**Clockwork tea-drinking doll: product brief**

**Who and why**
- We are a small maker of collectors' automata, and we sell through doll and music-box dealers. They want a dressed doll on a velvet box that performs to a tune.
- The doll turns and nods her head, lifts a teacup to her lips and raises her saucer a little.
- It is an adult collector's piece and is not sold as a toy.

**Volume and money**
- 150 a year
- Works cost up to €850 each
- Tooling up to €4,000 in all

**Performance**
- At least 10 performances from one winding, each 15 to 45 seconds long
- One complete lullaby in each performance, always in step with the gestures and audible 3 m away in a quiet room
- Other tunes over nearly three octaves later, with few changed pieces
- Head turns at least 15° to each side, nods at the cup and tips back to drink
- Cup rises from waist height and stops within 15 mm of the lips, without touching them
- Cup and saucer weigh up to 3 g each

**Handling**
- Wound by hand with no more than 0.5 N·m
- Started and stopped by the owner at any moment
- No controls visible from the front, sides or top

**Size and place**
- Fits a cabinet compartment 300 mm wide, 300 mm deep and 520 mm high
- No more than 1.8 kg, so that one hand can lift it down
- Dry, heated rooms with household dust; no oil on the clothes

**Service**
- Dealers open, oil and adjust the works with ordinary hand tools, without undressing the doll
- ISO metric screws throughout the works

The designer's answer:

**What one winding must pay for**

The heaviest gesture is the cup. A porcelain forearm of 17 g has its centre about 59 mm from the shoulder axis, and a 3 g cup sits at 71 mm. With the arm level that is 0.17 N × 59 mm + 0.03 N × 71 mm = 12 mN·m. The head needs an estimated 5 to 10 mN·m to turn against its return spring. These loads are small, but one spring must supply them for ten performances and play the tune as well.

**Works in the box, not in the body**

A 520 mm compartment leaves room for a figure of about 365 mm on a box 99 mm high. Works in the torso would shorten the linkages, but the waist is only 45 × 37 mm outside. A 40 mm spring barrel, a 58 mm music cylinder and their frame do not fit there. They go in the box, 165 × 160 mm, with key, barrel and camshaft running front to back. Key and stop knob then come out at the back. There the key stands 20 mm out and the knob up to 14 mm, and from the side both would show. A spruce cheek at each side reaches 22 mm out and hides them. Cheeks alone, even as high as the box, would still show the knob from 12° above level, so a spruce hood lies across them.

**One shaft for tune and gestures**

A bought musical movement beside a separate gesture motor would save making a comb. It would also need two springs, and the tune would drift against the cup. I put the pinned cylinder and four cams on one 4 mm camshaft. One turn is one performance: 48 beats, 53 pins.

**Choosing the spring**

The strip is 12 × 0.3 × 1200 mm and gives about 29 mN·m per turn. At full wind, 12.5 turns, that is 360 mN·m. A 0.4 mm strip would give (4/3)³ × 29 = 69 mN·m per turn. Between 150 mN·m and the 500 mN·m limit it has only five working turns, and its torque falls by 3.3 to 1. The thinner strip has seven turns and falls by 2.4 to 1.

The barrel's 72 teeth drive 36 on the camshaft, so seven turns give 14 performances. A 1:1 drive would give seven.

At the end of the run the camshaft gets 150 / 2 = 75 mN·m. The cup takes 12 × 68°/72° × 1.5 = 17 mN·m at its steepest. All cams together take an estimated 42, and the stiffest tooth in the tune about 10. That covers the work but leaves little for the governor.

**Holding the tempo**

Wheels of 5:1 and 8:1 and a 20:1 worm stage spin an air vane at 800 times camshaft speed. That is about 1,710 rpm at 28 seconds a performance. The 24 × 35 mm aluminium vane then takes an estimated 43 µN·m.

The wheel must drive the worm, so the worm has three starts and a lead angle of 25°. I reckon with locking above a friction of 0.37; oiled flanks have about 0.12. The worm is hardened steel and its wheel brass. Two steady pins locate the governor bracket, one in a reamed hole and one in a slot. The slot absorbs scatter in the pins' distance while its flanks hold the mesh depth.

The stop rod enters the vane's path, where torque is lowest. A rubber ring holds it in or out.

**Four pushes through two legs**

Cords would stretch, and 0.1 mm at the shoulder crank moves the cup by 0.7 mm. Steel push rods of 1.5 mm run up instead, two inside each 7.9 mm brass leg tube. The cup rod carries about 1.2 N on its 10 mm crank, plus a light spring. Over its 210 mm free length it buckles at π²EI/L² ≈ 12 N.

The cup lever is 72 mm long to the rod and 26 mm to its cam nose. A 4 mm cam rise therefore gives 11.2 mm at the rod and 68° at the shoulder, and the cup's foot rises 80 mm. Cams only push. Weight and light springs bring the arms down.

**A head that turns and rocks**

A 5 mm brass neck post turns 20° each way in two plain bearings. The head rocks on a 1.5 mm pin through it. The nod rod stands 8 mm behind the post and moves only 2 mm for 15° of nod, so 0.1 mm of error tilts the head by 0.7°. Each rod therefore stands on an M2 tappet screw with a lock nut, set from below.

**A comb for more than one lullaby**

The comb has 36 steel teeth, one per semitone from 392 Hz. The lullaby stays within the lowest 30. Another tune needs only a newly drilled and pinned cylinder. Two brass clamps are pinned and soldered to the comb, so it can be set to the pins without changing the free length of its teeth. The motor frame screws to the 6 mm plywood top, which is the sounding board.

**What 150 a year allows**

The tooling budget rules out moulds. Torso halves, legs and shoes would need at least four, at €1,000 each, which is too little. They are sintered in nylon powder and painted.

Motor plates and levers are laser-cut from sheet and bent where they need tabs, with bearings reamed in jigs. Wheels are hobbed, and arbors, bushes and pillars turned. Cams are milled, each in one set-up. Windows in the three motor plates remove about 8,200 mm² × 1.52 mm of brass, or 106 g.

Head, forearms, china, eyes, wig, lace and ribbon roses are bought. A kiln would not pay at this volume. Mainspring, standard screws, pins and clips are bought too. The garments are cut flat and sewn.

**Building it and getting back in**

The box is glued and covered first. The velvet is cut away under the two cheeks, which are glued to the bare back wall, and the hood is glued on top of them. Then the leg tubes are bolted to the box top. The motor is built as a unit, its comb last, and goes in from below on four M3 screws. Hips, chest, rods and neck follow. Then the torso closes, the clothes are fastened down the back, and hands and head go on.

For service, four screws free the bottom cover. With the stop pulled out, the spring run down, the key unscrewed and the four M3 screws removed, the motor comes down. The cover's screws are not symmetrical, because a block in the fourth corner would stand in the motor's way.

**Check against the brief**

- Ten performances: 14 by calculation; to be tested.
- 15 to 45 seconds: estimated 20 seconds fully wound and 38 at the end; to be tested. This slowing is the main weakness. A plain vane and a single spring cannot hold one tempo, and late in the run the rising cup may slow the tune further. If a performance then passes 45 seconds, the vane must be made smaller.
- Tune in step: met, one shaft. Audible at 3 m: to be tested, since the sound holes lie only 1 mm above the table. If it is too faint, the box needs feet.
- Other tunes: met, 36 semitones.
- Head: met, 20° each way against 15°, 10° forward and 5° back.
- Cup from waist height: met, its foot starts at 326 mm and the waist spans 304 to 332 mm. Saucer: met, 15° at the shoulder raises it about 17 mm.
- Cup within 15 mm of the lips: estimated 2 to 10 mm; to be tested on each doll and set at the tappet.
- Cup and saucer of 3 g: met; those chosen weigh 1.7 and 1.4 g.
- Winding torque: met, 29 mN·m × 12.5 turns = 0.36 N·m; friction could add a third and stay below 0.5 N·m.
- Start and stop at any moment: met, the rod frees the vane or catches it within half a turn. Hidden controls: met from the front, sides and top. Cheeks and hood reach 22 mm behind the box, the key 20 mm and the stop knob up to 14 mm. Finger room, 15 mm between key and cheek, 11 mm between key and table and 12 mm between knob and hood, has to be tried; a shorter key bow would give more at the key.
- Compartment: met, about 245 mm wide, 230 mm deep and 467 mm high in 300 × 300 × 520 mm.
- Mass: estimated 1.3 to 1.5 kg against 1.8 kg; to be weighed.
- Dust and oil: cover and clothes shield the works, though six 10 mm sound holes stay open below, and the oiled train stays in the box; to be tested in use.
- Service: met for motor, music and rod setting. A repair in the chest still means opening the dress, and so does oiling its shoulder and neck pivots: missed there, and open. Those pivots need bushes that run dry, and the client has yet to say whether repairs may open the dress.
- ISO metric screws: met in the works.
- Works cost and tooling: not costed; both must be, against €850 and €4,000, before release. Laser-cut sheet, printed shells and bought porcelain serve both.

design.py (build123d, millimetres) builds the pieces and their assembly, and ends with product, the parts list, where each made piece names the folder of its shop programs. Part 1 of 4:

FILE: design.py
"""Clockwork musical automaton: a doll on a velvet box who turns and nods her head and lifts a teacup to her lips.

Left and right are the doll's own: her right side is -x. Heights are above the table unless a comment says otherwise.
"""

from functools import cache
from math import acos, asin, atan2, cos, degrees, exp, hypot, pi, radians, sin, sqrt, tan

from build123d import *


# ---------------------------------------------------------------- Box
BOX_W, BOX_D, BOX_H = 165, 160, 99  # over the velvet
CLOTH = 1  # velvet, and satin with its lining
WALL, TOP_T, COVER_T = 6, 6, 3
CASE_W, CASE_D = BOX_W - 2 * CLOTH, BOX_D - 2 * CLOTH
CEILING = BOX_H - CLOTH - TOP_T
VELVET_PINS = [(-7, -18), (-68, -31), (2.5, 70)]

# ---------------------------------------------------------------- Figure
DOLL_Y, LEG_X = 28, 16
HIP_Z, HIP_H, HIP_R = 256, 16, 17
SASH_Z, SASH_H, WAIST = 310, 20, (22.5, 18.5)  # half width and half depth of the bare waist
YOKE_Z, NECKLINE_Z, ARMHOLE_X = 359, 380, 31
SHOULDER, SKEW = (31.5, -1.5, 361), 35  # a point of the left shoulder axis, from the doll's middle; the axes lean back toward the spine
NOD_Z, HEAD_TURN = 388, 10
SHELL = 1.4  # wall of the torso; that of the legs is 0.3 thinner
CRANK_WAY, CRANK_WAY_AT = (24, 25, 5), (-0.5, 358.5)  # each crank swings with its set screw in an armhole of the torso: depth, height, corner; y and height of its middle
ARM_WIRE = 2

# Head, about the nod pin: height, half width, front, back
HEAD_ROWS = [(-2, 11.8, 11.5, 12), (4, 12.6, 12.4, 13), (7, 13.8, 14.8, 14.5), (10, 15.2, 18.6, 16.4), (14, 16.9, 21, 18.6), (18, 18.3, 21.8, 21), (24, 19.6, 21.8, 23.5),
             (30, 20.2, 21.4, 25), (36, 20.3, 21, 26), (44, 20.5, 21.4, 26), (52, 19, 19, 24), (58, 15.5, 14.5, 19.5)]
PATE_T, BISQUE, CEMENT = 4, 2.8, 0.2  # the cork pate, the wall of the head, and the room round the neck plug
# Features of the face, mirrored about its middle: x, height, width, spread down, spread up, relief
FEATURES = [(0, 26.6, 2.2, 1.9, 3.8, 3.5), (0, 34, 2.4, 5, 6, 1), (2.5, 25.4, 1.3, 1.2, 1.8, 1.3), (1.8, 24.2, 0.9, 0.7, 0.7, -0.7),  # nose tip, bridge, wings, nostrils
            (1.1, 21.4, 1.5, 0.8, 1, 1.2), (0, 19.2, 2.3, 1.1, 0.8, 1.6), (0, 20.3, 3.4, 0.5, 0.5, -0.7), (4, 20.2, 1.2, 1.3, 1.3, -0.5),  # lips, mouth line and its corners
            (0, 16.8, 3.4, 1.2, 1.2, -0.4), (0, 12.6, 4.4, 3.2, 2.8, 1.2), (11, 23, 6, 7, 6, 1.3), (8.5, 36, 5.5, 3.4, 3.4, -0.7), (9, 42, 6, 2, 2.5, 0.5)]  # chin, cheeks, sockets, brows
EYE_AT, EYE_SPLAY, EYE, IRIS_D = (9.4, -17, 36.1), 22, (11.4, 6.4, 2.2), 5.6  # seat; width, height and rise of the glass
EAR_X, EAR_Z, EAR = (18, 22.8), 31, (3.8, 6.5)
PEARL_D, PEARLS, EARRING_LEAN = 3.8, 5, 6
# Wig: bearing from the face toward her left, radius, height of the fullest place, height of the edge, room between edge and head
WIG_TOP, STRANDS = 76, 40
WIG_ROWS = [(0, 29, 52, 43.5, 0.6), (30, 30, 52, 43, 0.6), (52, 34, 50, 40, 1), (68, 37, 46, 24, 8), (88, 38, 44, 15, 9), (112, 38, 43, 13, 6), (140, 39, 40, 8, 4), (180, 40, 38, 4, 3),
            (215, 44, 34, 3, 4), (242, 45, 34, 8, 6), (266, 42, 42, 20, 8), (288, 39, 46, 27, 7), (306, 35, 49, 38, 1), (330, 30, 52, 41, 0.6), (360, 29, 52, 43.5, 0.6)]
HAIR_PIN = (0.6, 24)
HAIR_PINS = [((-48, 10.5, 55), (-5, 1, 4)), ((4.5, -9, 76), (4, -2, 1.4))]  # bud, and the way the pin stands out
# Ringlets: hand of the twist, then rows of height, x, y, radius
RINGLETS = [(1, [(-17, -25, 36, 3), (-14, -26, 36, 8), (-6, -26, 35, 10), (-2, -25, 33, 10), (5, -25, 30, 14), (15, -27, 27, 15), (25, -28, 25, 13.5), (33, -26, 24, 6)]),
            (-1, [(-13, 30, 32, 3), (-10, 30, 32, 6.5), (-3, 29, 31, 7.5), (2, 26, 29, 7.5), (9, 23, 26, 8.5), (18, 22, 25, 8), (26, 22, 24, 4)]),
            (1, [(-12, 3, 39, 3), (-9, 3, 39, 7), (0, 2, 38, 9.5), (12, 1, 36, 9.5), (24, 0, 34, 4)])]

# Torso, leg and blouse: height, half width, front, back
TORSO_ROWS = [(HIP_Z, 30, 19, 20), (HIP_Z + HIP_H, 30, 19, 20), (290, 25.5, 18.7, 19.2), (304, *WAIST, WAIST[1]), (332, *WAIST, WAIST[1]), (346, 26, 20, 20.5), (358, 27.5, 20, 21),
              (368, 26.5, 17.5, 19), (374, 20, 14, 15), (378, 13.5, 11.5, 12)]
ANKLE_Z, ANKLE_D = 107, 13
LEG_ROWS = [(ANKLE_Z, 6.5, 6.5, 6.5), (113, 6.5, 6.5, 6.5), (122, 7.8, 7.6, 8), (140, 10.4, 9.5, 11.5), (158, 11.4, 10.5, 13), (180, 10.6, 11.5, 10.5), (215, 13, 13, 13), (HIP_Z, 13.4, 13.4, 13.4)]
SHOE_ROWS = [(-24, 2.5, 3.5), (-22.5, 6, 6.5), (-18, 9.2, 9.5), (-11, 10.2, 12), (-4, 9.8, 16), (3, 9.4, 19), (7.5, 7.6, 19), (9.6, 4.4, 17), (10.2, 2, 13)]  # y from the ankle, half width, height
BLOUSE_ROWS = [(323, *WAIST, WAIST[1]), (330.5, *WAIST, WAIST[1]), (334, 25.6, 21.6, 20.8), (340, 27, 24, 22), (349, 27.6, 24.6, 22.5), (359, 28.6, 22, 22), (368, 28, 19, 20),
               (374, 22.5, 15.4, 16.2), (NECKLINE_Z, 14, 12, 12.5)]
GATHERS, BODICE_RINGS, SEAM_STEP = 17, 24, 0.6  # the yoke is lapped over the gathered bodice
BACK_SEAM, PLACKET, SEAM_ALLOWANCE = 0.2, 4, 10  # skirt, blouse, sash and drawers are open down the back until they are on the doll
PLEATS, PLEAT_DEPTH = 18, [(0, 0), (0.05, 0.3), (0.12, 2.4), (0.25, 6), (0.4, 7.5), (0.66, 0)]  # share of the drop, depth
CHEST_BRAID, CHEST_BRAID_H = [(-52, 365.6), (-26, 367.6), (16, 369), (56, 366.6)], 1.1  # bearing, height
DRAWERS_ROWS = [(140, 11.4), (144, 13.4), (156, 14.2), (200, 14.4), (236, 14.4), (246, 13.45), (252, 13.45)]  # height, radius
# Skirt: the hem lies in a plane that dips to the front and to her left
HEM_Z, HEM_DIP, HEM_LACE = 204, (-0.05, 0.1), 13
BELL = [(0, 0), (0.06, 0.12), (0.16, 0.27), (0.36, 0.5), (0.66, 0.78), (1, 1)]  # share of the drop, share of the flare
# Folds: bearing from the front toward her left, radius that the upper half aims at, radius at the hem
FOLDS = [(0, 104, 113), (6, 105, 114), (10, 94, 104), (14, 88, 99), (19, 99, 102), (23, 93, 103), (30, 101, 105), (42, 107, 108), (54, 108, 108), (60, 96, 103), (66, 84, 88), (73, 106, 99),
         (80, 98, 108), (90, 109, 109), (102, 102, 106), (112, 84, 88), (124, 104, 108), (138, 102, 108), (148, 82, 88), (160, 102, 108), (175, 102, 108), (186, 82, 88), (198, 102, 108), (212, 104, 110),
         (223, 84, 90), (236, 110, 116), (250, 120, 127), (260, 122, 128), (267, 106, 112), (272, 100, 103), (280, 112, 104), (289, 110, 110), (296, 100, 112), (301, 84, 92), (306, 71, 73), (311, 66, 66), (318, 80, 76),
         (324, 98, 94), (330, 104, 108), (339, 102, 110), (345, 84, 108), (349, 84, 110), (354, 100, 112), (360, 104, 113)]
TRIM_LINE = [(0, 0.81), (235, 0.81), (262, 0.79), (290, 0.74), (308, 0.75), (328, 0.81), (360, 0.81)]  # bearing, share of the drop
SKIRT_ROSES = [(-97, 15), (-82, 13), (-65, 15), (-38, 13), (-26, 15), (-14, 15), (1, 15), (12, 13), (28, 15), (43, 15), (57, 13), (79, 15), (100, 15), (128, 15), (163, 15), (-160, 15), (-146, 13), (-121, 15)]  # bearing, size
SKIRT_BOWS = [-105, -73, -57, -32, -20, -6, 6.5, 20, 35, 50, 72, 89, 120, 137, 173, -153, -114]
# Sleeves, ring by ring from armhole to cuff: point on the inside of the bend, point on its outside, half depth, lean of the ring, depth of the folds
RIGHT_SLEEVE = [(-31, 1, 345, -31, 1, 371, 13, 0, 0), (-33.2, 1, 344.2, -37, 0, 374, 15.5, 0, 0.8), (-35, 0.5, 342.8, -47, -1, 374, 17.5, 2, 1.2), (-36.2, -0.5, 341, -56, -3, 365, 18.5, 6, 1.2),
                (-36.8, -3, 338.6, -64, -6, 350, 19, 16, 1.2), (-36.5, -9, 336, -72, -13, 334, 18.5, 30, 1.2), (-37, -19, 333.4, -70.5, -22, 318, 16.5, 40, 1.2), (-36.5, -30, 331.6, -60, -36, 303, 13, 38, 1.2),
                (-36, -38, 330, -48, -45, 298, 10.5, 22, 1.2), (-34, -41.5, 328.6, -39, -46, 302, 9, 6, 0.6), (-31, -43, 328, -31, -43, 310.6, 7.6, 0, 0)]
LEFT_CUFF_LEAN = 60
LEFT_SLEEVE = [(31, 1, 345, 31, 1, 371, 13, 0, 0), (32.4, 1, 344, 35.5, 0, 380, 14.5, 0, 0.6), (33.3, 0.5, 342.8, 45, 0, 376.5, 17, 0, 1.4), (33.6, 0, 341.4, 61, -1, 373, 18.5, 0, 1.6),
               (33.4, -1, 339.4, 67, -2, 361, 19, 3, 1.6), (33, -5, 336.4, 65, -6, 340, 19, 12, 1.6), (33, -13, 331, 62, -14, 320, 16.5, 28, 1.5), (32.8, -22, 326, 57, -21, 315, 13, 45, 1),
               (33.1, -28, 321.6, 51.5, -27, 318, 9.6, 56, 0.6), (33.2, -32, 319.4, 48.4, -32, 319.4, 7.8, LEFT_CUFF_LEAN, 0)]
# Deep folds of the sleeves: ring and half width in rings; bearing from the outside of the bend, and reach to each side of it; slant in rings; depth.
# Those on the inside of the bend open as the arm rises, so that the cloth never pulls on the blouse.
RIGHT_TUCKS = [(4.2, 0.6, 130, 100, 0, -3), (5.1, 0.5, 160, 135, 0, 7.5), (5.95, 0.4, 150, 120, 0, -4), (6.8, 0.45, 175, 160, 0, 7.5), (7.7, 0.45, 120, 100, 0, -2.5),
               (2.4, 0.7, 262, 70, 0, 3.5), (3.5, 0.5, 255, 80, -0.6, -2), (5.2, 0.3, 308, 48, -0.4, 3.5)]
LEFT_TUCKS = [(5.3, 0.45, 200, 130, 0, 5.2), (6.1, 0.5, 125, 55, 0, -2.8), (7, 0.45, 190, 130, 0, 4.5), (3, 0.55, 72, 72, 0, 5), (4.15, 0.55, 95, 80, 0.25, -5.5), (1.7, 0.42, 80, 55, 0.2, 3)]
CUFF_RING, CUFF_CORD, CUFF_LOOP, CUFF_ENDS = 8.8, 0.7, 5, [(10.5, 5.4, 1.2), (11.5, 3.8, 1.2)]  # the ring that the right cuff is sewn on, and its drawstring
# Forearms and fingers: x, y from the doll's middle, height, half width, half height
RIGHT_FOREARM = [(-44, -39.5, 318.5, 6, 6.4), (-32, -42.5, 319.5, 6.9, 8), (-20, -46, 323, 5.6, 6.6), (-9, -49, 325.4, 4.4, 5), (-2, -50, 325.2, 6, 6.2), (5, -50, 322.6, 7.4, 3.8), (10, -49.5, 321.4, 7.2, 2.4)]
RIGHT_FINGERS = [[(-4, -52.5, 327.6, 2.8), (2, -57, 329, 2.5), (6.5, -59, 329.4, 2), (10.2, -59.6, 329.4, 1.6)],
                 [(5, -54.6, 321.8, 2.2), (12, -55.8, 320.8, 2.1), (18, -55.6, 321.6, 1.9), (22.5, -54.6, 323.4, 1.5)],
                 [(5, -51.4, 322, 2.1), (13, -51.3, 321.8, 2), (19, -50.8, 323, 1.8), (22.5, -49.8, 326, 1.5)],
                 [(5, -48.2, 322, 2.1), (13, -47, 322, 2), (18.5, -46.2, 323.8, 1.8), (21, -45.4, 327.6, 1.5)],
                 [(5, -45.2, 322, 1.9), (11, -43, 322, 1.8), (15.5, -41.8, 323.2, 1.6), (18, -41.2, 326, 1.3)]]
LEFT_FOREARM = [(46, -22, 323, 5.6, 5.6), (41, -32, 319.4, 6.8, 6.8), (33.5, -40, 317.4, 5.2, 5.4), (28.5, -46, 315.4, 4.4, 4.8), (25, -52, 312, 4.8, 5.6), (21.5, -56.5, 308, 6, 3.6), (19, -58.5, 306.4, 5.8, 2.2)]
LEFT_FINGERS = [[(27.5, -47, 317, 2.8), (24.4, -54, 316.4, 2.6), (21.8, -59, 314.4, 2.1), (19.6, -62, 312.8, 1.7)],
                [(23.4, -59, 307.8, 2.1), (19.5, -63.6, 305.6, 2), (15, -65.4, 304.8, 1.8), (10.5, -65.6, 305, 1.5)],
                [(21.6, -57, 307.6, 2), (16, -60.4, 306, 1.9), (11.5, -61.4, 306.2, 1.7), (7, -61.4, 306.8, 1.5)],
                [(21, -55, 308.4, 2), (15, -56.6, 307.6, 1.9), (11, -57.2, 308, 1.7), (7, -57.2, 308.6, 1.4)],
                [(22, -52.6, 310, 1.9), (17, -52.6, 309.4, 1.7), (13.5, -53, 309.8, 1.6), (10.5, -53.2, 310.2, 1.3)]]
CUP_AT, CUP_TILT, CUP_D, CUP_H = (11.3, -47.5, 326), 11, 16.5, 13.5
SAUCER_AT, SAUCER_TILT, SAUCER_D, SAUCER_H = (8.4, -55, 309.6), 24, 27, 2.8
# Ornament
BALL_D, BALL_AT = 59, (-57, -23)
RIBBON_W = 5

# ---------------------------------------------------------------- Motor: places are (x, height)
ON = (Align.CENTER, Align.CENTER, Align.MIN)
SHIM, SHEET, THICK_SHEET, PLATE = 0.38, 1.52, 2.28, 4.76  # stock gauges
PLAY, TIGHT, DRIVEN = 0.05, 0.03, 0.05  # off a journal, or a seat that is soldered or cemented; on a ground seat that is pressed; on a pin that is driven into wood
FRONT_Y, MIDDLE_Y, BAY = -50, 42.8, 22  # inner face of the front plate, front face of the middle plate, room for the train
BAY_Y = MIDDLE_Y + SHEET
BACK_Y = BAY_Y + BAY
PLATE_X, PLATE_Z, YOKE_H = (-21.8, 61), 8, 9
FRONT_TABS, MIDDLE_TABS, TAB_W, TAB_REACH = (-12, 48), (-33, 67.5), 12, 10  # under the box top, where a screwdriver reaches them from below
PILLAR_D, LONG_PILLARS, TOP_PILLARS = 5, [(0, 14), (55, 52)], [(0, 83), (30, 83)]
SPIGOT_SEAT = 4  # the pillars are shouldered into reamed holes, which keep the bearings of their plates in line
SPIGOT, STEADY_PIN = (SPIGOT_SEAT - 0.03, 1.3), (2.5, 4)
PIN_TIGHT, PIN_SLIP = STEADY_PIN[0] - 0.02, STEADY_PIN[0] + 0.02  # reamed for a steady pin
PIN_SLOT_L, PIN_SLOT_W = 3, STEADY_PIN[0] + 0.04  # one steady pin of the governor stands in a milled slot, which takes up the scatter of the pins' distance


def toward(start, angle, distance):
    return start[0] + distance * cos(radians(angle)), start[1] + distance * sin(radians(angle))


# Wheels: module, teeth, profile shift. At about 200 mN m the barrel turns at 1.07 rpm, the camshaft at 2.14 (28 s a cycle) and the vane at 1,710.
BARREL_WHEEL, CAM_WHEEL, GREAT_WHEEL, SECOND_PINION = (0.5, 72, 0), (0.5, 36, 0), (0.5, 70, -0.3), (0.5, 14, 0.3)
SECOND_WHEEL, THIRD_PINION, WORM_WHEEL = (0.4, 80, -0.4), (0.4, 10, 0.4), (0.4, 60, 0)
BACKLASH, WORM_STARTS, WORM_PITCH_D, WORM_LENGTH = 0.06, 3, 2.8, 4.5
LEAD_ANGLE = degrees(asin(WORM_STARTS * WORM_WHEEL[0] / WORM_PITCH_D))  # 25 degrees: the wheel drives the worm up to a friction of 0.37, three times that of the oiled flanks
WORM_LEAD = pi * WORM_PITCH_D * tan(radians(LEAD_ANGLE))
BARREL_WAY, SECOND_WAY, THIRD_WAY = 304, 198, 180
CAM_AT = (30, 48)
BARREL_AT = toward(CAM_AT, BARREL_WAY, CAM_WHEEL[0] * (CAM_WHEEL[1] + BARREL_WHEEL[1]) / 2)
SECOND_AT = toward(CAM_AT, SECOND_WAY, GREAT_WHEEL[0] * (GREAT_WHEEL[1] + SECOND_PINION[1]) / 2)
THIRD_AT = toward(SECOND_AT, THIRD_WAY, SECOND_WHEEL[0] * (SECOND_WHEEL[1] + THIRD_PINION[1]) / 2)
WORM_Z = THIRD_AT[1] + (WORM_WHEEL[0] * WORM_WHEEL[1] / cos(radians(LEAD_ANGLE)) + WORM_PITCH_D) / 2
GREAT_LAYER, BARREL_LAYER, WORM_LAYER, SECOND_LAYER = 0.6, 2.6, 7.7, 16.5  # behind the middle plate: front faces of the wheels, but the worm's axis
PIVOT_D, SHAFT_D, SHAFT_PIVOT_D, FLAT = 2, 4, 3, 0.4
DRUM_D, DRUM_H, DRUM_WALL, LID_T = 40, 15.6, 1, 1.4  # the lid runs clear of the rivet heads inside the back plate
BARREL_CROSSINGS = (11, 8)  # circle radius and diameter of the barrel wheel's lightening holes, which leave a hub round its wide bore
ARBOR_FRONT_D, ARBOR_BODY_D, ARBOR_BACK_D, ARBOR_SQUARE = 5, 9, 7, 5.2
MAINSPRING, SPRING_EYE = (12, 0.3, 1200), 4.4  # 29 mN m for each of 12.5 turns; from full wind down to 150 mN m it runs 14 cycles, and slows as it goes
HOOK_SHANK, HOOK_TIGHT, HOOK_NECK, HOOK_HEAD = 2, 0.02, 2.8, (4.2, 0.5)  # each eye of the spring slips over a head and pulls on the neck under it
RATCHET_TEETH, RATCHET_R, CLICK_AT, CLICK_TAIL, RIVET_D = 18, (6.8, 9), (-10, 13), 6, 2  # the click's pivot is from the arbor
KEY_D, KEY_LENGTH, BOW = 7, 20, (30, 15)
GOVERNOR_GAP, GOVERNOR_EARS, GOVERNOR_H, GOVERNOR_BASE, GOVERNOR_SCREW, GOVERNOR_PIN = 9, (4, 6.5), 7, 3.5, 6.5, 11
VANE, VANE_T, VANE_GRIP = (24, 35), SHIM, 4
STOP_AT, STOP_TRAVEL, STOP_D, STOP_BUSH_LENGTH = (-36, WORM_Z + 15.5), 9, 4, 14

# ---------------------------------------------------------------- Cams and rods
LEVER_AT, CAM_R, NOSE_R, TIMING_PIN = (56, 68), 15.5, 2.5, 5.2
NEAR_LANE, FAR_LANE, ROD_Y, TAPPET_Y, TAB_END_Y = 7.5, 11.5, 1.7, 3.2, 0.4  # before and behind the legs' middle
LEVER_TAB_Z, TAPPET_Z, LEVER_TOP = 65, 70, 74
GUIDE_SLOT, GUIDE_Z, GUIDE_SCREWS = 1.75, (45, 67.5, 84), (18, 30)  # the lever guide holds each tappet within 0.2 of its lane: foot, floor of the slots, top; y of its screws
CAM_CROSSINGS, CAM_CROSSING_D = [toward((0, 0), 45 * k + 22.5, 10.2) for k in range(8)], 6  # lightening holes
CAM_BORES, LEVER_BORE = {NEAR_LANE: 7, FAR_LANE: 6}, 5.5
# Each motion: the leg that its rod runs in, its lane, and its angle (0 as drawn) by the turn of the camshaft
MOTIONS = {"cup": (-LEG_X, -FAR_LANE, [(0, 0), (108, 0), (180, 68), (232, 68), (292, 0), (360, 0)]),
           "saucer": (LEG_X, -NEAR_LANE, [(0, 0), (152, 0), (198, 15), (228, 15), (272, 0), (360, 0)]),
           "turn": (-LEG_X, FAR_LANE, [(0, 0), (20, 20 - HEAD_TURN), (24, 20 - HEAD_TURN), (72, -20 - HEAD_TURN), (78, -20 - HEAD_TURN), (106, -HEAD_TURN), (290, -HEAD_TURN), (330, 0), (360, 0)]),
           "nod": (LEG_X, NEAR_LANE, [(0, 0), (88, 0), (112, 10), (120, 10), (152, 0), (182, 0), (202, -5), (220, -5), (248, 0), (360, 0)])}
ROD_D, ROD_HEAD, GUIDE_D = 1.5, (3, 0.9), 1.7
TUBE_D, TUBE_WALL, FERRULE_D, FERRULE_H, FERRULE_SOCKET, FERRULE_STUB = 7.938, 0.8, 12, 7, 5, 12.5
FERRULE_FLATS = 6.4  # they clock the ferrule in the box top

# ---------------------------------------------------------------- Music: 36 semitones from G4, and Brahms' Lullaby as (beat, semitones above C6)
TEETH, TOOTH_PITCH, TOOTH_GAP, COMB_T, LOWEST_HZ, FIRST_TOOTH_Y = 36, 1.4, 0.5, SHIM, 392, -40
BAR_SPEED = 825_000  # a steel tooth sounds at this x thickness / length squared; the tuner stones each to pitch once the comb is soldered up
CYLINDER_D, CYLINDER_WALL, CYLINDER_Y, CYLINDER_LENGTH = 25.4, 1.3, -44.5, 58
PIN, PIN_OUT, BED_W = (0.6, 1.8), 0.9, 12  # the pins stand on the floors of blind holes and are cemented, then ground together to one radius
BED_RISE, PLUCK, COMB_HOLE = 3, 0.22, 3.4  # above the axis the pins draw away, and lift a tooth by 0.5; wide holes let the comb, with its clamps, be set to them
COMB_RISE = BED_RISE + THICK_SHEET
BEATS = 48
TUNE = [(1, 4), (2, 7), (4, 4), (5, 7), (7, 4), (7.5, 7), (8, 12), (9, 11), (10.5, 9), (12, 7), (13, 2), (13.5, 4), (14, 5), (15, 2), (16.5, 4), (17, 5), (19, 2), (19.5, 5), (20, 11), (20.5, 9),
        (21, 7), (22, 11), (23, 12), (25, 0), (26, 12), (28, 9), (28.5, 5), (29, 7), (31, 4), (31.5, 0), (32, 5), (33, 7), (34, 9), (35, 7), (37, 0), (38, 12), (40, 9), (40.5, 5), (41, 7), (43, 4),
        (44, 5), (45, 4), (46, 2), (47, 0), (2, -12), (8, -8), (14, -17), (20, -13), (26, -15), (32, -10), (38, -7), (44, -17), (47, -12)]

# ---------------------------------------------------------------- Frame of the figure, from the doll's middle
WAIST_PLATE_Z, SHOULDER_PLATE_Z = 312, 350  # upper faces
POST_D, NECK_BUSH_H, TONGUE, NOD_PIN_RISE, NOD_ROD_Y = 5, 22, 3.6, 1.5, 8
TONGUE_Z, MAST_Z, NOD_SPRING_Y = NOD_Z - 3.5, NOD_Z + 22, -5  # the tongue runs on up into the head as a mast for the nod spring
SPINE_D, SPINE_AT = 5, (6, 10.5)
SHOULDER_CORNERS = [(9, -15), (20, -6), (30, -5), (32.4, 1.5), (22, 8), (9, 15)]
TORSO_RIB, RIB_PLAY, NOD_ROD_WAY = (30, 4), 0.15, 4.5  # a rib in each shell closes round the shoulder plate; the nod rod has a wide way through the neck
SHOULDER_D, BLOCK_FROM, BLOCK_W, CRANK_R, CRANK_NOSE, CRANK_DROOP, CRANK_PIN = 3, 1, 7, 10, 1.5, 34, (6, 46)  # spring pin: radius, angle above the nose
BELL_Z, BELL_ARM, BELL_LEAN, BELL_PIN, NECK_PIN_Z, NECK_PIN = 322, 10, 20, (2, 8), 330, (2, 18)
PLUG_D, PLUG_H, WIRE_DEPTH, WIRE_BEND = 19, 7, 12, 4
WIRE_FLAT, WIRE_FLATS, WIRE_TAPER = (0.4 * ARM_WIRE, 1.96 * ARM_WIRE), (3, 7.5), 1.2 * ARM_WIRE  # the hammered ends of an arm wire clock it in the shaft and in the forearm
MOUNT_Z = HEAD_ROWS[0][0] - SHIM  # about the head
SPRING_D, SPRING_LENGTH, NECK_SPRING_LENGTH, PIN_NECK = 2.6, 16, 21, 2  # a spring hangs so far from the end of its pin
ARM_SPRING_WIRE, SPRING_WIRE, NECK_SPRING_WIRE = 0.2, 0.25, 0.3  # the arms fall mostly by their weight; the neck has only its spring

# ================================================================ Ways to sculpt
def read(rows, key):
    """The row of a table at any value of its first column, on curves that never overshoot."""
    key = min(max(key, rows[0][0]), rows[-1][0])
    k = max(i for i in range(len(rows) - 1) if rows[i][0] <= key)
    rate = lambda i, c: (rows[i + 1][c] - rows[i][c]) / (rows[i + 1][0] - rows[i][0])

    def slope(i, c):
        p, q = rate(max(i - 1, 0), c), rate(min(i, len(rows) - 2), c)
        return 2 * p * q / (p + q) if p * q > 0 else 0

    h = rows[k + 1][0] - rows[k][0]
    t = (key - rows[k][0]) / h
    return [(1 + 2 * t) * (1 - t) ** 2 * rows[k][c] + t * (1 - t) ** 2 * h * slope(k, c) + t * t * (3 - 2 * t) * rows[k + 1][c] + t * t * (t - 1) * h * slope(k + 1, c) for c in range(1, len(rows[0]))]


def steps(start, end, count):
    return [start + (end - start) * k / (count - 1) for k in range(count)]


def bearings(count):
    """Even angles round a ring, which starts at the back."""
    return [180 + 360 * k / count for k in range(count)]


def compass(bearing, radius, z=0):
    """A point at a bearing from the front (-y) toward her left (+x)."""
    return Vector(radius * sin(radians(bearing)), -radius * cos(radians(bearing)), z)


def oval(bearing, half, front, back, full=2):
    """Radius of a body's section; a fullness of 2 is an ellipse."""
    s, c = sin(radians(bearing)), cos(radians(bearing))
    return (abs(s / half) ** full + abs(c / (front if c > 0 else back)) ** full) ** (-1 / full)


def ease(value, start, end):
    t = min(max((value - start) / (end - start), 0), 1)
    return t * t * (3 - 2 * t)


def loop(points):
    """A closed curve in a few arcs, whose unequal tangents keep a loft from splitting them further."""
    count = len(points)
    splits = [*range(0, count, 24), count] if count > 200 else [0, max(2, count // 12), count]
    at = lambda k: points[k % count]
    way = lambda k: ((at(k + 1) - at(k - 1)) * 8 - at(k + 2) + at(k - 2)) / 12
    return Wire([Edge.make_spline([at(k) for k in range(a, b + 1)], [way(a), way(b) * 0.98], parameters=list(range(b - a + 1)), scale=False) for a, b in zip(splits, splits[1:])])


def spaced(rings, shares):
    """Other rings of the same surface, at these shares of the way from the first to the last."""
    run = [0]
    for a, b in zip(rings, rings[1:]):
        run.append(run[-1] + sum((p - q).length for p, q in zip(a, b)))
    lines = [Edge.make_spline(list(line), parameters=run).geom_adaptor() for line in zip(*rings)]
    return [[Vector(line.Value(share * run[-1])) for line in lines] for share in shares]


def even(rings, count=None):
    """A loft through uneven rings bulges."""
    return spaced(rings, steps(0, 1, count or len(rings)))


def drape(rings):
    """The faces of a tube, lofted through rings that crowd toward both edges so that these lie smooth."""
    return list(Shell.make_loft([loop(ring) for ring in spaced(rings, [(1 - cos(t)) / 2 for t in steps(0, pi, len(rings) * 3 // 2)])]).faces())


def sculpt(rings, count=None):
    """A smooth solid through rings of points; the first and the last ring are flat."""
    return Solid.make_loft([loop(ring) for ring in even(rings, count)])


def trunk(rows, base, less=0, count=24, full=2, ends=None):
    """Rings through rows of height, half width, front and back, so much inside them."""
    return [[compass(b, oval(b, *(v - less for v in read(rows, z)), full), z - base) for b in bearings(24)] for z in steps(*(ends or (rows[0][0], rows[-1][0])), count)]


def normal(rings, i, j):
    """The outward normal of a surface whose rings run anticlockwise about the way from the first to the last."""
    ring = rings[i]
    return (ring[(j + 1) % len(ring)] - ring[j - 1]).cross(rings[min(i + 1, len(rings) - 1)][j] - rings[max(i - 1, 0)][j]).normalized()


def facing(ring):
    return sum(((a - ring[0]).cross(b - ring[0]) for a, b in zip(ring, ring[1:])), Vector()).normalized()


def band(ring, other):
    return [Face.make_surface_from_curves(a, b) for a, b in zip(loop(ring).edges(), loop(other).edges())]


def cloth(rings, thickness=CLOTH, flat_edges=True, seam=None):
    """A tube of cloth that lies on the outside of the rings, with a lapped seam along one of them."""
    outer = [[p + normal(rings, i, j) * thickness for j, p in enumerate(ring)] for i, ring in enumerate(rings)]
    for i in (0, len(rings) - 1) if flat_edges else ():
        way = facing(rings[i])
        flat = [(n := normal(rings, i, j)) - way * n.dot(way) for j in range(len(rings[i]))]
        outer[i] = [p + n * (thickness / n.dot(n)) for p, n in zip(rings[i], flat)]
    inside = drape(rings) + band(outer[0], rings[0]) + band(outer[-1], rings[-1])
    if seam is None:
        return Solid(Shell(drape(outer) + inside))
    under, over = ([[p + normal(rings, i, j) * (side * SEAM_STEP / 2 * ease(abs(i - seam), 3, 0)) for j, p in enumerate(ring)] for i, ring in enumerate(outer)] for side in (-1, 1))
    return Solid(Shell(drape(under[:seam + 1]) + band(under[seam], over[seam]) + drape(over[seam:]) + inside))


def limb(rows, count=12, round_tip=False, points=10, up=(0, 0, 1)):
    """Rings square to a line through rows of x, y, z, half width and, if it differs, half height."""
    run = [0]
    for a, b in zip(rows, rows[1:]):
        run.append(run[-1] + (Vector(b[:3]) - Vector(a[:3])).length)
    table, rings = [(s, *row[:4], row[-1]) for s, row in zip(run, rows)], []
    for s in steps(0, run[-1], count):
        *at, wide, high = read(table, s)
        way = (Vector(read(table, s + 0.5)[:3]) - Vector(read(table, s - 0.5)[:3])).normalized()
        side = Vector(up).cross(way).normalized()
        ends = [(0, 1), (0.45, 0.89), (0.78, 0.62), (0.96, 0.25)] if round_tip and len(rings) == count - 1 else [(0, 1)]
        rings += [[Vector(at) + way * (high * out) + (side * (wide * cos(radians(b))) + way.cross(side) * (high * sin(radians(b)))) * size for b in bearings(points)] for out, size in ends]
    return rings


def shifted(rings, origin):
    return [[p - Vector(origin) for p in ring] for ring in rings]


def egg(a, b, c):
    """An ellipsoid with these half axes."""
    return sculpt([[Vector(a * sin(t) * cos(radians(k)), b * sin(t) * sin(radians(k)), -c * cos(t)) for k in bearings(12)] for t in steps(0.2, pi - 0.2, 9)])


def stalk(start, end, d):
    way = Vector(end) - Vector(start)
    return Solid.make_cylinder(d / 2, way.length, Plane(start, z_dir=way))


def bead(at, d):
    return Solid.make_sphere(d / 2, Plane(at))


# ================================================================ Head
# Head and forearms are slip-cast bisque and cup and saucer glazed china; they come fired and painted from a doll maker, and are only cemented
def skull(bearing, z):
    return oval(bearing, *read(HEAD_ROWS, z), 2.15 - 0.3 * ease(z, 28, 12) * ease(z, 2, 8))


def face_point(bearing, z):
    p = compass(bearing, skull(bearing, z), z)
    relief = sum(rise * exp(-((p.X - at) / wide) ** 2 - ((z - high) / (down if z < high else up)) ** 2) for x, high, wide, down, up, rise in FEATURES for at in {x, -x})
    return p - Vector(0, relief * (p.Y < 0), 0)


def eye_seat(side):
    return Plane((side * EYE_AT[0], *EYE_AT[1:]), x_dir=compass(side * EYE_SPLAY + 90, 1), z_dir=compass(side * EYE_SPLAY, 1))


def ear_lobe(side):
    return Vector(side * (EAR_X[1] - 1.4), 0, EAR_Z - 4)


def left_ear():
    with BuildPart() as ear:
        with BuildSketch(Plane.YZ.offset(EAR_X[0])):
            with Locations((0, EAR_Z)):
                Ellipse(*EAR)
        extrude(amount=EAR_X[1] - EAR_X[0])
        fillet(ear.faces().sort_by(Axis.X)[-1].edges(), 0.9)
        add(bead((EAR_X[1] + 1.6, -0.3, EAR_Z + 1), 5.6), mode=Mode.SUBTRACT)
        add(stalk(ear_lobe(1) - (0, 5, 0), ear_lobe(1) + (0, 5, 0), 0.9), mode=Mode.SUBTRACT)
    return ear.part


def make_head():
    around = [b - 42 * sin(radians(b)) for b in bearings(72)]
    chin, crown = HEAD_ROWS[0][0], HEAD_ROWS[-1][0]
    with BuildPart() as head:
        add(sculpt([[face_point(b, z) for b in around] for z in steps(chin, crown, 86)]))
        add(sculpt([[compass(b, skull(b, z) - BISQUE, z) for b in bearings(24)] for z in steps(chin + PLUG_H + 2, crown + 1, 18)]), mode=Mode.SUBTRACT)
        with BuildSketch(Plane.XZ):  # the seat of the neck plug
            Polygon((0, chin), (PLUG_D / 2 + CEMENT, chin), (PLUG_D / 2 + CEMENT, chin + PLUG_H), (PLUG_D / 2 - 1, chin + PLUG_H), (PLUG_D / 2, chin + PLUG_H + 3), (0, chin + PLUG_H + 3), align=None)
        revolve(axis=Axis.Z, mode=Mode.SUBTRACT)
        add([left_ear(), left_ear().mirror(Plane.YZ)])
        for side in (1, -1):
            with BuildSketch(eye_seat(side)):
                Ellipse(EYE[0] / 2 + 0.15, EYE[1] / 2 + 0.15)
            extrude(amount=6, mode=Mode.SUBTRACT)
    return head.part


def make_pate():
    with BuildPart() as pate:
        with BuildSketch():
            Ellipse(HEAD_ROWS[-1][1] - 1.2, sum(HEAD_ROWS[-1][2:]) / 2 - 1.2)
        extrude(amount=PATE_T)
    return pate.part


def make_eye():
    """A paperweight eye: the iris stands as a lens on the white."""
    with BuildPart() as eye:
        add(sculpt([[Vector(EYE[0] / 2 * cos(t) * cos(radians(b)), EYE[1] / 2 * cos(t) * sin(radians(b)), EYE[2] * sin(t)) for b in bearings(12)] for t in steps(0, 1.45, 7)]))
        add(turned([(0, 0.5), (IRIS_D / 2, 0.5), (IRIS_D / 2, EYE[2] - 0.3), (IRIS_D / 2 - 0.8, EYE[2] + 0.2), (1.2, EYE[2] + 0.45), (1.1, EYE[2] + 0.25), (0, EYE[2] + 0.3)]))
    return eye.part


def make_earring():
    """Five pearls on a wire, whose top passes through the lobe along y."""
    with BuildPart() as earring:
        add(stalk((0, 3, 0), (0, -4.3, 0), 0.7))
        add(stalk((0, -4, 0.5), (0, -4, -4 - PEARLS * (PEARL_D - 0.3) + 2), 0.8))
        with Locations(*[(0, -4, -5.6 - k * (PEARL_D - 0.3)) for k in range(PEARLS)]):
            Sphere(PEARL_D / 2)
    return earring.part


def hair_line(bearing):
    """The way of one strand: from the parting down the outside, under at the edge, and up along the scalp to the pate."""
    radius, fullest, edge, room = read(WIG_ROWS, bearing % 360)
    crown, inner = HEAD_ROWS[-1][0], skull(bearing, edge) + room + 0.6
    outside = [(radius * sin(t), fullest + (WIG_TOP - fullest) * cos(t)) for t in steps(0.3, 1.5, 8)]
    outside += [(inner + 1.5 + (radius - inner - 1.5) * cos(t) ** 0.7, fullest - (fullest - edge) * sin(t)) for t in steps(0.2, 1.5, 6)]
    lock = 0.5 * sin(radians(STRANDS * bearing)) + 0.7 * sin(radians(9 * bearing)) + 0.5 * sin(radians(16 * bearing + 60))
    points = [compass(bearing - 46, 2, WIG_TOP - 2), compass(bearing - 44, 5.5, WIG_TOP - 0.9)]
    points += [compass(bearing - 40 * (1 - i / 13) ** 2, r + lock * r / radius * (i < 13), z + lock * (0.6 - i / 10)) for i, (r, z) in enumerate(outside)]
    points += [compass(bearing, skull(bearing, z) + 1.4 + room * (1 - ease(z, max(edge, 37), 47)), z) for z in steps(edge + 1.5, crown, 6)]
    return points + [compass(bearing, skull(bearing, crown) + 0.3, crown + PATE_T - 1), compass(bearing, skull(bearing, crown) - 0.4, crown + PATE_T)]


def ringlet(hand, rows):
    coil = lambda b, z: 1 + 0.05 * sin(radians(b + hand * 16 * z)) + 0.035 * sin(radians(5 * (b + hand * 16 * z)))
    return sculpt([[Vector(*read(rows, z)[:2], z) + compass(b, read(rows, z)[2] * coil(b, z)) for b in bearings(20)] for z in steps(rows[0][0], rows[-1][0], rows[-1][0] - rows[0][0] + 1)])


def make_hair_pin():
    with BuildPart() as pin:
        add(egg(1.4, 1.4, 2.6))
        add(stalk((0, 0, 0), (0, 0, -HAIR_PIN[1]), HAIR_PIN[0]))
    return pin.part


def make_wig():
    with BuildPart() as wig:
        add(sculpt([list(ring) for ring in zip(*map(hair_line, bearings(3 * STRANDS)))], 40))
        for hand, rows in RINGLETS:
            add(ringlet(hand, rows))
        add([stalk(at, Vector(at) - Vector(way).normalized() * HAIR_PIN[1], HAIR_PIN[0]) for at, way in HAIR_PINS], mode=Mode.SUBTRACT)
    return wig.part


# ================================================================ Body
def torso_half(side):
    with BuildPart() as half:
        add(sculpt(trunk(TORSO_ROWS, HIP_Z, count=40)))
        add(sculpt(trunk([(z, *(v - 1.4 * ease(z, 364, 374) for v in row)) for z, *row in TORSO_ROWS], HIP_Z, SHELL, 40, ends=(HIP_Z - 1, TORSO_ROWS[-1][0] + 1))), mode=Mode.SUBTRACT)
        with BuildSketch(Plane.YZ.offset(19)) as armhole:
            with Locations((CRANK_WAY_AT[0], CRANK_WAY_AT[1] - HIP_Z)):
                RectangleRounded(*CRANK_WAY)
        mirror(extrude(amount=15, mode=Mode.SUBTRACT), Plane.YZ, mode=Mode.SUBTRACT)
        wide, *deep = (v - SHELL / 2 for v in read(TORSO_ROWS, SHOULDER_PLATE_Z))
        with BuildSketch(Plane.XY.offset(SHOULDER_PLATE_Z - SHEET / 2 - HIP_Z)):
            Ellipse(wide, deep[side > 0])
            Rectangle(TORSO_RIB[0], 30, align=(Align.CENTER, Align.MIN if side > 0 else Align.MAX), mode=Mode.INTERSECT)
            offset(chest_outline(SHOULDER_CORNERS), RIB_PLAY, mode=Mode.SUBTRACT)
        extrude(amount=TORSO_RIB[1] / 2, both=True)
        add(stalk((0, NOD_ROD_Y, SHOULDER[2] - HIP_Z), (0, NOD_ROD_Y, NOD_Z - HIP_Z), NOD_ROD_WAY), mode=Mode.SUBTRACT)
        with Locations((0, 0.01 * side, 0)):
            Box(80, 40, 300, align=(Align.CENTER, Align.MIN if side > 0 else Align.MAX, Align.CENTER), mode=Mode.INTERSECT)
        depth = TORSO_ROWS[0][3 if side > 0 else 2]
        add(stalk((0, side * HIP_R, HIP_H / 2), (0, side * (depth - SHELL / 2), HIP_H / 2), 8))  # a pad on the hip block
        with Locations(Plane((0, side * depth, HIP_H / 2), z_dir=(0, side, 0))):
            CounterSinkHole(1.35, 2.6, 5, 90)
    return half.part


def make_chest():
    return torso_half(-1)


def make_back():
    return torso_half(1)


def make_leg():
    with BuildPart() as leg:
        add(sculpt(trunk(LEG_ROWS, ANKLE_Z, count=30)))
        add(sculpt(trunk(LEG_ROWS, ANKLE_Z, SHELL - 0.3, 20, ends=(120, HIP_Z + 1))), mode=Mode.SUBTRACT)
        Cylinder(TUBE_D / 2 + 0.15, 40, mode=Mode.SUBTRACT)
    return leg.part


def shoe_point(y, angle):
    """A point of the upper, at an angle from its +x side over the top."""
    (half, high), c, s = read(SHOE_ROWS, y), cos(radians(angle)), sin(radians(angle))
    return Vector(half * c / (abs(c) ** 3 + abs(s) ** 3) ** (1 / 3), y, high * s - 0.5)


def make_shoe():
    with BuildPart() as shoe:
        add(sculpt([[shoe_point(y, b) for b in bearings(20)] for y in (-6.9 - 17.1 * cos(t) for t in steps(0.1, pi - 0.1, 16))]))
        Box(30, 60, 30, align=ON, mode=Mode.INTERSECT)
        with Locations((0, 0, ANKLE_Z - BOX_H)):
            Cone(ANKLE_D / 2 + 0.15, ANKLE_D / 2 + 1.5, 12, align=ON, mode=Mode.SUBTRACT)
        Cylinder(FERRULE_D / 2 + 0.3, 2 * (FERRULE_H - CLOTH + 0.3), mode=Mode.SUBTRACT)
        Cylinder(TUBE_D / 2 + 0.15, 40, mode=Mode.SUBTRACT)
    return shoe.part


def hand(forearm, fingers):
    """A forearm with its fingers, about the middle of its cut end."""
    with BuildPart() as arm:
        add(sculpt(shifted(limb(forearm, 18, points=14), forearm[0][:3])))
        for finger in fingers:
            add(sculpt(shifted(limb(finger, 9, round_tip=True, points=8), forearm[0][:3]), 22))
        way = wire_way(forearm)
        add(stalk(way * -2, way * (WIRE_DEPTH - WIRE_FLATS[1]), WIRE_FLAT[1] + 0.7), mode=Mode.SUBTRACT)
        with BuildSketch(Plane((0, 0, 0), x_dir=way.cross(Vector(0, 0, 1)), z_dir=way)):  # the socket for the flat of the wire
            Rectangle(WIRE_FLAT[0] + 0.2, WIRE_FLAT[1] + 0.3)
        extrude(amount=WIRE_DEPTH, mode=Mode.SUBTRACT)
    return arm.part


def wire_way(forearm):
    return (Vector(forearm[1][:3]) - Vector(forearm[0][:3])).normalized()


CUP_PLACE, SAUCER_PLACE = Location(CUP_AT, (CUP_TILT, 0, 0)) * Rot(0, 0, 14), Location(SAUCER_AT, (SAUCER_TILT, 0, 0))
CUP_ROWS = [(4.2, 0), (4.4, 1.2), (6.6, 3.4), (7.8, 7.5), (CUP_D / 2, CUP_H)]  # radius, height
SAUCER_FOOT, CHINA = 6, 1


def make_right_forearm():
    with BuildPart() as arm:
        add(hand(RIGHT_FOREARM, RIGHT_FINGERS))
        with Locations(Pos(-Vector(RIGHT_FOREARM[0][:3])) * CUP_PLACE * Rot(0, 0, 45)):  # the cup's seat in the palm
            Cylinder(3, 4, align=(Align.CENTER, Align.CENTER, Align.MAX))
    return arm.part


def make_left_forearm():
    with BuildPart() as arm:
        add(hand(LEFT_FOREARM, LEFT_FINGERS))
        with Locations(Pos(-Vector(LEFT_FOREARM[0][:3])) * SAUCER_PLACE):  # the saucer slides in between thumb and fingers
            Cylinder(SAUCER_D / 2 + 0.3, SAUCER_H + 0.1, align=ON, mode=Mode.SUBTRACT)
    return arm.part


def make_cup():
    with BuildPart() as cup:
        with BuildSketch(Plane.XZ):
            with BuildLine():
                inside = [(r - CHINA, z + 0.5 * (z < 5)) for r, z in CUP_ROWS[:1:-1]] + [(3, 2.2)]
                Polyline((3, 2.2), (0, 2.2), (0, 0), CUP_ROWS[0], CUP_ROWS[1])
                Spline(*CUP_ROWS[1:])
                Line(CUP_ROWS[-1], inside[0])
                Spline(*inside)
            make_face()
        revolve(axis=Axis.Z)
        with BuildSketch(Plane.YZ):  # handle
            with Locations((-9, 8)):
                Ellipse(3.4, 4.2)
                Ellipse(2.2, 3, mode=Mode.SUBTRACT)
            Polygon((0, 0), (0, CUP_H), (-7.8, CUP_H), (-7.3, 7.5), (-6.1, 3.4), align=None, mode=Mode.SUBTRACT)
        extrude(amount=0.9, both=True)
    return cup.part


def make_saucer():
    with BuildPart() as saucer:
        with BuildSketch(Plane.XZ):
            with BuildLine():
                Polyline((SAUCER_FOOT, CHINA), (0, CHINA), (0, 0), (SAUCER_FOOT + 1, 0))
                RadiusArc((SAUCER_FOOT + 1, 0), (SAUCER_D / 2, SAUCER_H - 0.9), -16)
                Polyline((SAUCER_D / 2, SAUCER_H - 0.9), (SAUCER_D / 2, SAUCER_H), (SAUCER_D / 2 - 0.6, SAUCER_H))
                RadiusArc((SAUCER_D / 2 - 0.6, SAUCER_H), (SAUCER_FOOT, CHINA), 18)
            make_face()
        revolve(axis=Axis.Z)
    return saucer.part


# ================================================================ Costume
# Each garment is cut flat, hemmed, gathered on a thread and sewn; its folds are then set on a block with these rings. Stitches and turnings are left out
def back_seam():
    return Solid.make_box(BACK_SEAM, 200, 400, Plane((PLACKET, 0, -200)))


def hem_height(p):
    return HEM_DIP[0] * p.X + HEM_DIP[1] * p.Y


def skirt_point(bearing, drop):
    """A point of the skirt's inside, from the lower edge of the sash; drop runs from 0 there to 1 at the hem."""
    upper, hem = read(FOLDS, bearing % 360)
    mean = sum(read(FOLDS, (bearing + k) % 360)[0] for k in range(-24, 25, 8)) / 7
    aim = mean + (upper - mean) * (1.25 - 0.25 * drop) + (hem - upper) * ease(drop, 0.5, 1)
    waist = oval(bearing, *WAIST, WAIST[1]) + 0.5
    wave = sin(radians(PLEATS * bearing + 50 * sin(radians(4 * bearing))))
    gather = (0.8 + 4.5 * drop) * wave * ease(drop, 0, 0.06) * (1 - ease(drop, 0.2, 0.75)) - read(PLEAT_DEPTH, drop)[0] * (ease(wave, 0.7, -1.15) - 0.2) * ease(upper - mean, -13, 0)
    hips = sin(radians(bearing)) ** 2 * (0.055 + 0.03 * sin(radians(bearing))) * ease(drop, 0.6, 0.2)
    flare = read(BELL, drop)[0] + (hips - 0.06 * max(cos(radians(bearing + 15)), 0)) * sin(pi * drop ** 0.5)
    p = compass(bearing, waist + (aim - waist) * flare + gather)
    return p + Vector(0, 0, (HEM_Z - SASH_Z + 1.5 + hem_height(p)) * drop - 1.5)

@cache
def skirt_rings():
    around = bearings(12 * PLEATS)
    waistband = [[(p := compass(b, oval(b, *WAIST, WAIST[1]) + room)) + Vector(0, 0, z + lean * hem_height(p)) for b in around] for z, lean, room in ((1, 0.2, 0.5), (4, 0.6, 0.5), (8, 1, 0.05))]
    return even([[skirt_point(b, t ** 1.5) for b in around] for t in steps(1, 0, 20)] + waistband, 40)


def make_skirt():
    with BuildPart() as skirt:
        add(cloth(skirt_rings()))
        add(back_seam(), mode=Mode.SUBTRACT)
    return skirt.part


def scallop(bearing, count):
    return abs(sin(radians(count * bearing / 2))) ** 0.7


def make_hem_lace():
    count = 40
    point = lambda b, t: skirt_point(b, 1) + compass(b, 0.2 + 2.2 * t + 1.2 * t * sin(radians(20 * b)), -t * (HEM_LACE - 3.5 + 3.5 * scallop(b, count)))
    with BuildPart() as lace:
        add(cloth([[point(b, t) for b in bearings(6 * count)] for t in steps(1, 0, 4)], 0.6, False))
        holes = []
        for k in range(count):
            for along, down, d in ((0.5, 0.68, 4), (0.2, 0.36, 2.4), (0.8, 0.36, 2.4)):
                b = (k + along) * 360 / count
                way = (point(b + 0.5, down) - point(b - 0.5, down)).cross(Vector(0, 0, 1)).normalized()
                holes.append(stalk(point(b, down) - way * 2, point(b, down) + way * 2.4, d))
        add(holes, mode=Mode.SUBTRACT)
    return lace.part


def on_skirt(bearing, lower=0):
    """The outside of the skirt, on the line of the trim or a share of the drop lower, as a plane whose y points up the cloth."""
    drop = read(TRIM_LINE, bearing % 360)[0] + lower
    along = skirt_point(bearing + 2.5, drop) - skirt_point(bearing - 2.5, drop)
    out = along.cross(skirt_point(bearing, drop - 0.04) - skirt_point(bearing, drop + 0.04)).normalized()
    return Plane(skirt_point(bearing, drop) + out * CLOTH, x_dir=along, z_dir=out)


def make_trim_braid():
    with BuildPart() as braid:
        add(sculpt(limb([(*(s := on_skirt(b)).origin + s.z_dir * 0.8, 1, 1.5) for b in steps(181, 539, 144)], 200, points=6)))
    return braid.part


def sash_rings():
    crease = lambda b, z: (0.5 + 0.5 * sin(z * 0.95 + 1.3 * sin(radians(2 * b)))) * ease(z, 1, 4) * (1 - ease(z, 16, 19)) + 1.2 * ease(z, 15, SASH_H) + 0.8 * ease(z, 3, 0)
    return [[compass(b, oval(b, *WAIST, WAIST[1]) + CLOTH + 0.25 + crease(b, z), z) for b in bearings(24)] for z in steps(0, SASH_H, 15)]


def make_sash():
    with BuildPart() as sash:
        add(cloth(sash_rings()))
        add(back_seam(), mode=Mode.SUBTRACT)
    return sash.part


def yoke_seam(bearing):
    return YOKE_Z + 2 - 6 * sin(radians(bearing)) ** 2


def blouse_point(bearing, z):
    """Gathered below the yoke's seam and smooth above it, with a stub at each armhole; from the yoke's seam."""
    seam = yoke_seam(bearing)
    loose = ease(z, 330.5, 336) * ease(z, seam + 0.5, seam - 2.5)
    gather = 1.25 * sin(radians(GATHERS * bearing + 35 * sin(radians(7 * bearing)) + 5 * (z - 345) * sin(radians(3 * bearing)))) * abs(cos(radians(bearing))) ** 0.6
    under_arm = 3 * max(sin(radians(bearing)), 0) ** 4 * ease(z, 330, 337) * ease(z, 348, 341)
    p = compass(bearing, oval(bearing, *read(BLOUSE_ROWS, z), 2 + 0.3 * ease(z, 331, 342)) + 0.1 + loose * gather + under_arm + 0.7 * exp(-((z - seam - 1) / 1.3) ** 2), z - YOKE_Z)
    stub = 9 * ease(hypot(p.Y - 1, z - 358), 16, 9)
    return p + Vector(stub * (1 if p.X > 0 else -1), 0, 0)


def blouse_rings():
    heights = lambda b: steps(BLOUSE_ROWS[0][0], yoke_seam(b), BODICE_RINGS + 1) + steps(yoke_seam(b), NECKLINE_Z, 17)[1:]
    return [list(ring) for ring in zip(*([blouse_point(b, z) for z in heights(b)] for b in bearings(96)))]


def make_blouse():
    with BuildPart() as blouse:
        add(cloth(blouse_rings(), seam=BODICE_RINGS))
        Box(2 * ARMHOLE_X, 80, 200, mode=Mode.INTERSECT)
        add(back_seam(), mode=Mode.SUBTRACT)
    return blouse.part


def on_blouse(bearing, z):
    along = blouse_point(bearing + 3, z) - blouse_point(bearing - 3, z)
    out = along.cross(blouse_point(bearing, z + 1) - blouse_point(bearing, z - 1)).normalized()
    return Plane(blouse_point(bearing, z) + out * CLOTH, x_dir=along, z_dir=out)


@cache
def chest_braid_seats():
    """The braid zigzags across the yoke."""
    return [on_blouse(b, read(CHEST_BRAID, b)[0] + 0.45 * sin(radians(32 * b))) for b in steps(CHEST_BRAID[0][0], CHEST_BRAID[-1][0], 80)]


def make_chest_braid():
    with BuildPart() as braid:
        add(sculpt([[seat.from_local_coords((0, 1.3 * cos(radians(b)), CHEST_BRAID_H - 0.6 + 0.6 * sin(radians(b)))) for b in bearings(6)] for seat in chest_braid_seats()]))
    return braid.part


def sleeve_middle(row):
    return (Vector(row[:3]) + Vector(row[3:6])) / 2


def sleeve_point(rows, tucks, k, b):
    """A point of a sleeve's inside, by ring and by bearing from the outside of the bend."""
    row, share, side = read([(n, *row) for n, row in enumerate(rows)], k), k / (len(rows) - 1), rows[0][0] / ARMHOLE_X
    (deep, lean, folds), across = row[6:], (Vector(row[3:6]) - Vector(row[:3])) / 2
    depth = Vector(0, -side, 0).rotate(Axis((0, 0, 0), across), -side * lean)
    creases = 1.7 * hypot(sin(radians(2.5 * b + 250 * share)), 0.22) - 1.2 + 0.3 * sin(radians(8 * b - 300 * share))
    fold = (folds * creases + min(folds, 1) * sin(radians(12 * b)) * (0.8 * ease(share, 0.4, 0) + 0.75 * ease(share, 0.66, 0.86))) * ease(cos(radians(b)), -1, -0.3)
    tuck = min(folds, 1) * sum(sunk * exp(-((k - at - slant * sin(radians(b - middle))) / wide) ** 2) * ease(cos(radians(b - middle)), cos(radians(reach)), 1) for at, wide, middle, reach, slant, sunk in tucks)
    return sleeve_middle(row) + across.normalized() * ((across.length + 0.5 * fold - tuck) * cos(radians(b))) + depth * ((deep + fold - tuck) * sin(radians(b)))


def sleeve_rings(rows, tucks):
    """About the middle of the armhole."""
    return shifted([[sleeve_point(rows, tucks, k, b) for b in bearings(48)] for k in steps(0, len(rows) - 1, 5 * len(rows) - 4)], sleeve_middle(rows[0]))


def make_right_sleeve():
    with BuildPart() as sleeve:
        add(cloth(sleeve_rings(RIGHT_SLEEVE, RIGHT_TUCKS)))
    return sleeve.part


def make_left_sleeve():
    with BuildPart() as sleeve:
        add(cloth(sleeve_rings(LEFT_SLEEVE, LEFT_TUCKS)))
    return sleeve.part


def frill(point, count, eyelet):
    """A ring of ruffled lace with an eyelet in each scallop; point gives it by bearing and by share of its width."""
    edge = lambda b, t: point(b, t * (0.78 + 0.22 * scallop(b, count)))
    rings = [[edge(b, t) for b in bearings(6 * count)] for t in steps(0, 1, 5)]
    with BuildPart() as lace:
        add(cloth(rings, 0.5, False))
        add([stalk(rings[3][j] - normal(rings, 3, j), rings[3][j] + normal(rings, 3, j) * 1.5, eyelet) for j in range(3, 6 * count, 6)], mode=Mode.SUBTRACT)
    return lace.part


def make_collar():
    return frill(lambda b, t: compass(b, oval(b, *BLOUSE_ROWS[-1][1:]) + 0.4 + t * (2.6 + 0.9 * sin(radians(7 * b))), t * (7 - 5.2 * max(cos(radians(b)), 0) ** 2 - 3 * max(-cos(radians(b)), 0) ** 2)), 14, 1)


def right_cuff_point(b, t):
    """About the end of the sleeve; it is sewn on over the gathers, and sags below the forearm."""
    on = lambda k, turn: sleeve_point(RIGHT_SLEEVE, RIGHT_TUCKS, CUFF_RING + k, b + turn) - sleeve_middle(RIGHT_SLEEVE[-1])
    out, sag = (on(0, 7) - on(0, -7)).cross(on(0.2, 0) - on(-0.2, 0)).normalized(), ease(cos(radians(b)), 0.2, 1)
    return on(0, 0) + out * (0.9 * CLOTH) + Vector(7.5 + 2.5 * sag, -1 - 0.6 * sin(radians(b)), -2.5 * sag) * t


def make_right_cuff():
    return frill(right_cuff_point, 12, 1.6)


def make_drawstring():
    """Its loop and its two ends; what runs inside the cuff is left out"""
    with BuildPart() as string:
        Torus(CUFF_LOOP / 2, CUFF_CORD / 2)
        add([stalk(toward((0, 0), turn, CUFF_LOOP / 2), end, 0.8 * CUFF_CORD) for turn, end in zip((20, -20), CUFF_ENDS)])
    return string.part


def make_left_cuff():
    """About the end of the sleeve, with z along the way it faces."""
    return frill(lambda b, t: compass(b, 9.4 + t * (3.6 + 1.1 * sin(radians(6 * b))), 7 * t - 0.5) - Vector(1.6 * t, 0, 0), 12, 1.6)


def drawers_rings():
    return [[compass(b, read(DRAWERS_ROWS, z)[0] + 0.35 * sin(radians(10 * b)) * ease(z, 240, 200), z - DRAWERS_ROWS[0][0]) for b in bearings(40)] for z in steps(DRAWERS_ROWS[0][0], DRAWERS_ROWS[-1][0], 29)]


def make_drawers_leg():  # above the frill
    with BuildPart() as drawers:
        add(cloth(drawers_rings()))
        add(back_seam(), mode=Mode.SUBTRACT)
    return drawers.part


def make_drawers_frill():
    return frill(lambda b, t: (p := compass(b, DRAWERS_ROWS[0][1] + 0.6 + t * (1.6 + 0.7 * sin(radians(6 * b))), 14 * t)), 12, 2.4)


def rosette(d):
    """A gathered ribbon rose; it is sewn on at the middle of its back."""
    profile = [(0.25, 0, 0), (0.7, 0.06, 0), (0.96, 0.14, 0.3), (0.98, 0.24, 0.7), (0.8, 0.33, 1), (0.52, 0.35, 1), (0.26, 0.29, 0.7), (0.08, 0.2, 0)]  # radius, height, pleat
    pleat = lambda b, r: abs(sin(radians(3 * (b + 35 * r)))) ** 0.8 - 0.65
    with BuildPart() as rose:
        add(sculpt([[compass(b, d / 2 * r * (1 + 0.12 * fold * pleat(b, r)), d * (z + 0.1 * fold * pleat(b, r))) for b in bearings(36)] for r, z, fold in profile], 14))
    return rose.part


def make_rose():
    return rosette(15)


def make_small_rose():
    return rosette(13)


def leaf_bow(size):
    """Two loops of yellow ribbon, a small one above and a fan below, bound at the middle."""
    rows = [(-10, 4.2, 0.5), (-9, 6, 1.2), (-6, 5.4, 1.6), (-1.8, 2.6, 1), (0, 3.2, 1.7), (1.8, 2.2, 1), (5, 3.6, 1.5), (7.2, 3, 1.1), (8, 1.8, 0.5)]  # y, half width, half thickness
    rib = lambda b: 1 + 0.16 * cos(radians(8 * b))
    with BuildPart() as bow:
        add(sculpt([[Vector(read(rows, y)[0] * cos(radians(b)), y, 1.9 + read(rows, y)[1] * rib(b) * sin(radians(b))) * size for b in bearings(24)] for y in steps(-10, 8, 19)]))
    return bow.part


def make_bow():
    return leaf_bow(1)


def make_small_bow():
    return leaf_bow(0.6)


# ================================================================ Ornament, about the middle of the ball
BERRIES = [(-10.5, -15, 56), (-11.5, -19, 45), (-1, -21, 51)]
BUDS = [(-26, -19, 29), (-18.5, -19, 35), (-25, -10, 36), (15, -18, 34), (24, -17, 28), (22, -9, 35)]
SPRIGS = [((-36, -2, 34), 9), ((-11, -30, 29), 9), ((-7, -11, 70), 8.5), ((1, -12, 40), 7.5), ((32, 2, 31), 7), ((-4, -3, 53), 9), ((-14, -3, 42), 8), ((-3, -23, 35.5), 6.5), ((11, -3, 43), 7.5)]  # middle, radius
STEM_D = 1
LEAVES = [-56, 60]  # bearings
POSY = Vector(0, 0, BALL_D / 2 + 4.5)


def make_ball():
    with BuildPart() as ball:
        Sphere(BALL_D / 2)
        Sphere(BALL_D / 2 - 0.6, mode=Mode.SUBTRACT)
        with Locations((0, 0, BALL_D / 2 - 0.5)):
            Cylinder(4, 3, align=ON)
            Cylinder(3, 6, mode=Mode.SUBTRACT)
    return ball.part


def make_leaf():
    """It lies on the ball from near the top down toward -y, and its tip stands off."""
    rows = [(0, 1.5), (0.12, 6.5), (0.38, 10.5), (0.65, 8), (0.88, 3), (1, 0.5)]  # share of the length, half width
    def point(t, b):
        across, lean = read(rows, t)[0] * (1 + 0.05 * sin(50 * t)) * cos(radians(b)), radians(20 + 58 * t)
        veins = (0.45 * exp(-(cos(radians(b)) / 0.12) ** 2) + 0.3 * max(sin(38 * t - 0.8 * abs(across)), 0) ** 2) * ease(sin(radians(b)), 0, 0.5) * sin(pi * t)
        radius = BALL_D / 2 + 0.25 + 17 * max(t - 0.2, 0) ** 2 + 0.35 * sin(radians(b)) + 0.012 * across ** 2 + veins
        return Vector(across, 0, 0) + Vector(0, -sin(lean), cos(lean)) * sqrt(radius ** 2 - across ** 2)
    with BuildPart() as leaf:
        add(sculpt([[point(t, b) for b in bearings(32)] for t in steps(0, 1, 42)]))
    return leaf.part


def seeds(middle, radius, count):
    """Points spread evenly over a ball."""
    return [Vector(middle) + compass(137.5 * k, radius * sqrt(1 - h * h), radius * h) for k, h in enumerate(steps(-0.9, 0.9, count))]


def stem_hole():
    return stalk((0, 0, 0), (0, 0, -12), STEM_D + 0.1)
